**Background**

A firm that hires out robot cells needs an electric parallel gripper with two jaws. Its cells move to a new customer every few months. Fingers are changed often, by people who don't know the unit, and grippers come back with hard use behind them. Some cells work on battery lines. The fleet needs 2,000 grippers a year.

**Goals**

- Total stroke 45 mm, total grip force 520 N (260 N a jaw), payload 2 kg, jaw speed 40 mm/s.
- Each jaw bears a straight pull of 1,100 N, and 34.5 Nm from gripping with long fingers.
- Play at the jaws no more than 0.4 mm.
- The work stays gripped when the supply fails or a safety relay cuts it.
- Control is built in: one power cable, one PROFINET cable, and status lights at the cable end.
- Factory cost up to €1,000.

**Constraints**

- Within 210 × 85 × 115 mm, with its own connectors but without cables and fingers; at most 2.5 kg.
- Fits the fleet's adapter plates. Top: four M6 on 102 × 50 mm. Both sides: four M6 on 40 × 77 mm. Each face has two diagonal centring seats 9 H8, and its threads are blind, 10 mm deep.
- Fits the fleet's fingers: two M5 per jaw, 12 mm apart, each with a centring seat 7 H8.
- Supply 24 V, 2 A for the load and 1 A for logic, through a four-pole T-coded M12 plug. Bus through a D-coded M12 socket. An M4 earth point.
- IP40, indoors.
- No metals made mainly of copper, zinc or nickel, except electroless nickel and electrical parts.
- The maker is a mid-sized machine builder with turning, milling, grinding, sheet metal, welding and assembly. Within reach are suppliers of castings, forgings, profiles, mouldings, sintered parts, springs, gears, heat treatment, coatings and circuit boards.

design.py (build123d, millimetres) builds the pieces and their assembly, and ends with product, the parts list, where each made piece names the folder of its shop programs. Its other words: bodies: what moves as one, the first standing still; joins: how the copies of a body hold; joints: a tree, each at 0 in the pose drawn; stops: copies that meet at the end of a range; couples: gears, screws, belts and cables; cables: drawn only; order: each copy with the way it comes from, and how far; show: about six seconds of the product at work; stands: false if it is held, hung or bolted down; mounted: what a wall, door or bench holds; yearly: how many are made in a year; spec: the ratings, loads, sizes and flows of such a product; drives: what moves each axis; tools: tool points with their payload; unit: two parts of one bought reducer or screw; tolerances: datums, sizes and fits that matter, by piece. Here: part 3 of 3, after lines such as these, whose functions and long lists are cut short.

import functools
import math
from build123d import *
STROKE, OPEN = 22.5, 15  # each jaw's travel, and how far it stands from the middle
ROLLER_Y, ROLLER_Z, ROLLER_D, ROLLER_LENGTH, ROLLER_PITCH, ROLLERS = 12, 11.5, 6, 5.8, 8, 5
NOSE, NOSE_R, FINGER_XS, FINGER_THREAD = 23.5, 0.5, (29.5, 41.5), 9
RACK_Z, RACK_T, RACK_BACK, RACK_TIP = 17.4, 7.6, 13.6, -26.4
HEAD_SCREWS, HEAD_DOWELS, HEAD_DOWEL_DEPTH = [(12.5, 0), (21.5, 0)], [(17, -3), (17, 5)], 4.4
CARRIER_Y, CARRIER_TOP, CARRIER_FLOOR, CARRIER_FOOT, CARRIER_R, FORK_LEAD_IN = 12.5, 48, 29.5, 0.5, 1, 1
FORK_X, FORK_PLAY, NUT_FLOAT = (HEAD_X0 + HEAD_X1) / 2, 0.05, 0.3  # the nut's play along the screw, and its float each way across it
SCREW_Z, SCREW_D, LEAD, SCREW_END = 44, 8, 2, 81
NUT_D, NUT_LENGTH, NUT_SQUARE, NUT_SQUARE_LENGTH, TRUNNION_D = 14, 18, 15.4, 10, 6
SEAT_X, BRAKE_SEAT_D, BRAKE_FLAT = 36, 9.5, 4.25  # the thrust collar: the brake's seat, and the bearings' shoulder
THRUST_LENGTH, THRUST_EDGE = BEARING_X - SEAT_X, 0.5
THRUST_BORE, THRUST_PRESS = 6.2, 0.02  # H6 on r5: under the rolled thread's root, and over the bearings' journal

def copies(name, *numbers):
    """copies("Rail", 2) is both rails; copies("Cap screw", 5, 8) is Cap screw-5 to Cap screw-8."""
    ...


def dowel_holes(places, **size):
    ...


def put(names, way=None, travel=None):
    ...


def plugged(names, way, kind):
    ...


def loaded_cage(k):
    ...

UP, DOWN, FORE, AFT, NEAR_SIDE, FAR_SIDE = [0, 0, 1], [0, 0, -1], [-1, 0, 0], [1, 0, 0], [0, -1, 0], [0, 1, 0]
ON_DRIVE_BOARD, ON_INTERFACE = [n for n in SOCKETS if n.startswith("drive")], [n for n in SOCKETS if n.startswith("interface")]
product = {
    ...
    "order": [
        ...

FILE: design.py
        {"group": "encoder", "steps": [put("Encoder board-1"), plugged(["encoder"], FORE, "Socket")]},
        {"group": "controller", "steps": [
            put("Board carrier-1"), put(copies("Standoff", 4), FAR_SIDE, 8), put(copies("Clinch nut", 2), FORE, 4), put("Clinch nut-3", AFT, 4), put(copies("Clinch nut", 4, 5), NEAR_SIDE, 4), put("Thermal pad-1", NEAR_SIDE, 20),
            {"group": "drive board", "steps": [put("Drive board-1"), plugged(ON_DRIVE_BOARD, NEAR_SIDE, "Socket")]},
            put("@drive board", NEAR_SIDE, 20), put(copies("Board screw", 5, 8), NEAR_SIDE, 20),
            plugged(["drive power", "drive signal", "drive encoder"], NEAR_SIDE, "Plug")]},  # the other end of each of these leads is still free
        {"group": "ball screw", "steps": [put(["Ball screw-1", "Ball nut-1"]), put("Thrust collar-1", AFT, 50)]},
        {"group": "drive unit", "steps": [
            put("Drive plate-1"),
            put(["Fixed bearing inner ring-1", "Fixed bearing outer ring-1"], AFT, 16),
            put(["Fixed bearing inner ring-2", "Fixed bearing outer ring-2"], AFT, 10),
            put("Bearing retainer-1", AFT, 8),
            put(copies("Retainer screw", 3), AFT, 12),
            put(["Brake-1", "Brake disc-1"], FORE, 10),
            put(copies("Brake screw", 3), FORE, 35),
            put("@ball screw", FORE, 65),  # with the brake released, turning until the flat drops in
            put("Locknut-1", AFT, 22),
            put(["Motor-1", "Motor rotor-1"], FORE, 30),
            put(copies("Motor washer", 4), AFT, 6),
            put(copies("Motor screw", 4), AFT, 14),
            put("@belt drive", AFT, 18),
            put(copies("Pulley screw", 2), FAR_SIDE, 10),
            put("@controller", FAR_SIDE, 25),
            put(copies("Board carrier screw", 2), AFT, 14),  # tightened after the wall screws
            plugged(["drive motor", "drive brake"], NEAR_SIDE, "Plug"),
            put("Magnet holder-1", FORE, 10),
            put("Encoder magnet-1", FORE, 6),
            put(copies("Encoder spacer", 4), FORE, 8),
            put("@encoder", FORE, 10),
            put(copies("Encoder screw", 4), FORE, 10),
            plugged(["encoder"], FORE, "Plug")]},
        put("@drive unit", AFT, 140),
        put(copies("Plate screw", 4), AFT, 32),
        put(copies("Wall screw", 2), FAR_SIDE, 10),

        {"group": "support", "steps": [put("Support plate-1"), put("Lead guard-1", UP, 5), put(copies("Cover screw", 2), UP, 10), put("Lead clip-1", UP, 5)]},
        put("@support", FORE, 80),
        put(["Floating bearing inner ring-1", "Floating bearing outer ring-1"], FORE, 22),
        put([*copies("Plate screw", 5, 6), "Board carrier screw-3"], FORE, 32),
        {"group": "driven jaw", "steps": [
            put("Jaw-1"), put(copies("Carrier dowel", 2), UP, 10), put("Rack-1", UP, 20), put("Nut carrier-1", UP, 10), put(copies("Carrier screw", 2), UP, 45), put(copies("Centring sleeve", 2), DOWN, 6)]},
        {"group": "second jaw", "steps": [
            put("Jaw-2"), put(copies("Dowel", 2), UP, 10), put("Rack-2", UP, 15), put(copies("Rack screw", 2), UP, 20), put(copies("Centring sleeve", 3, 4), DOWN, 6)]},
        {"group": "far rail", "steps": [put("Rail-2"), put(copies("Cage pin", 5, 8), NEAR_SIDE, 10)]},
        # The guide is stacked on the bench, on the near rail's back, each vee centring the next piece; the end stops, lightly screwed, keep it together
        {"group": "guide", "steps": [
            put("Rail-1"), put(copies("Cage pin", 4), FAR_SIDE, 10), put(loaded_cage(1), FAR_SIDE, 8), put(loaded_cage(3), FAR_SIDE, 8),
            put("@driven jaw", FAR_SIDE, 10), put("@second jaw", FAR_SIDE, 10), put(loaded_cage(2), FAR_SIDE, 8), put(loaded_cage(4), FAR_SIDE, 8), put("@far rail", FAR_SIDE, 10),
            put("End stop-1", FORE, 10), put(copies("Stop screw", 2), FORE, 12), put("End stop-2", AFT, 10), put(copies("Stop screw", 3, 4), AFT, 12)]},
        put("@guide", DOWN, 50),  # over the rails' dowels; the fork takes the nut, which is in view through the window
        put(copies("Rail screw", 6), DOWN, 25),  # the near rail, against its shoulder
        put(copies("Preload screw", 6), FAR_SIDE, 16),
        put(copies("Rail screw", 7, 12), DOWN, 25),  # the far rail as the preload has set it, and then the stop screws are tightened
        put("Needle cage-1", DOWN, 30),
        put("Pinion-1", DOWN, 30),  # the jaws stand equally far from their end stops, which times the racks
        {"put": ["Pinion clip-1"], "path": [[-10, 0, 0], [0, 0, -20]]},
        put("Cover strip-1", DOWN, 10),
        put(copies("Tie screw", 6), DOWN, 12),
        put(copies("Cap pin", 2), FORE, 8),
        put(copies("Cap pin", 3, 4), AFT, 8),
        {"group": "connector cap", "steps": [
            put("Connector cap-1"),
            put("Light guide-1", AFT, 14),
            put(copies("Connector seal", 2), FORE, 4),
            put(["Power plug-1", "Power plug insert-1", "Power plug contacts-1"], FORE, 18),
            put(["Bus socket-1", "Bus socket insert-1"], FORE, 18),
            put(copies("Earth washer", 2), AFT, 14),
            put(copies("Connector nut", 2), AFT, 14),
            {"group": "interface board", "steps": [put("Interface board-1"), plugged(ON_INTERFACE, AFT, "Socket")]},
            put("@interface board", AFT, 8),
            put(copies("Board screw", 4), AFT, 10),
            plugged(ON_INTERFACE, AFT, "Plug")]},  # the links' free ends, with the cap lying on its face beside the housing
        put("@connector cap", FORE, 20),
        put(copies("Cap screw", 4), FORE, 22),
        put("Far cap-1", AFT, 15),
        put(copies("Cap screw", 5, 8), AFT, 22),
    ],
    "show": [
        {"move": {"grip": STROKE - OPEN}, "seconds": 0.8},
        {"light": True, "seconds": 0.4},
        {"move": {"grip": 3 - OPEN}, "seconds": 1.2},
        {"move": {"grip": -OPEN}, "seconds": 1.2, "steady": True},
        {"move": {"grip": STROKE - OPEN}, "seconds": 1.6},
        {"move": {"grip": 0}, "seconds": 0.8},
    ],
    # A rack's two dowels pass through jaw, rack and carrier at once, and set the depth of its mesh
    "tolerances": {
        "Jaw": dowel_holes((x, y, RACK_Z - HEAD_DOWEL_DEPTH / 2) for x, y in HEAD_DOWELS),
        "Rack": dowel_holes(((x, y, RACK_T / 2) for x, y in HEAD_DOWELS), size=[0, 0.018]),
        "Nut carrier": dowel_holes(((x, y, (RACK_Z + RACK_T + CARRIER_FLOOR) / 2) for x, y in HEAD_DOWELS), size="H7"),
        # The collar's press fit carries the brake's torque, and swells it; the disc must still slide on it
        "Thrust collar": {"features": [{"at": [-d / 2, 0, THRUST_LENGTH / 2], "size": size} for d, size in ((THRUST_BORE, "H6"), (BRAKE_SEAT_D, "h8"))]},
    },
    "stands": False,
    "mounted": ["Housing-1"],
    "spec": {
        "grams": 2250,
        "volts": 24,
        "watts": 72,
        "ip": 40,
        "mates": [["Housing-1", "M6"], ["Jaw-1", "M5"]],
        "work": [{"drive": "grip", "by": "motor", "out": "second jaw", "travel": STROKE, "newtons": 260, "rated": 520}],
        # On a jaw: 1,100 N straight down, and 34.5 Nm from the grip on a long finger; on the driven one also the nut's thrust
        "loads": [*[{"on": jaw, "newtons": 1100, "way": DOWN} for jaw in copies("Jaw", 2)],
                  *[{"on": f"Jaw-{n}", "newtons": 260, "way": [s, 0, 0], "at": [s * (OPEN + sum(FINGER_XS) / 2), 0, ROLLER_Z - 133]} for n, s in ((1, -1), (2, 1))],
                  {"on": "Nut carrier-1", "newtons": 520, "way": AFT, "at": [-OPEN - FORK_X + TRUNNION_D / 2, 0, SCREW_Z]}],
    },
}
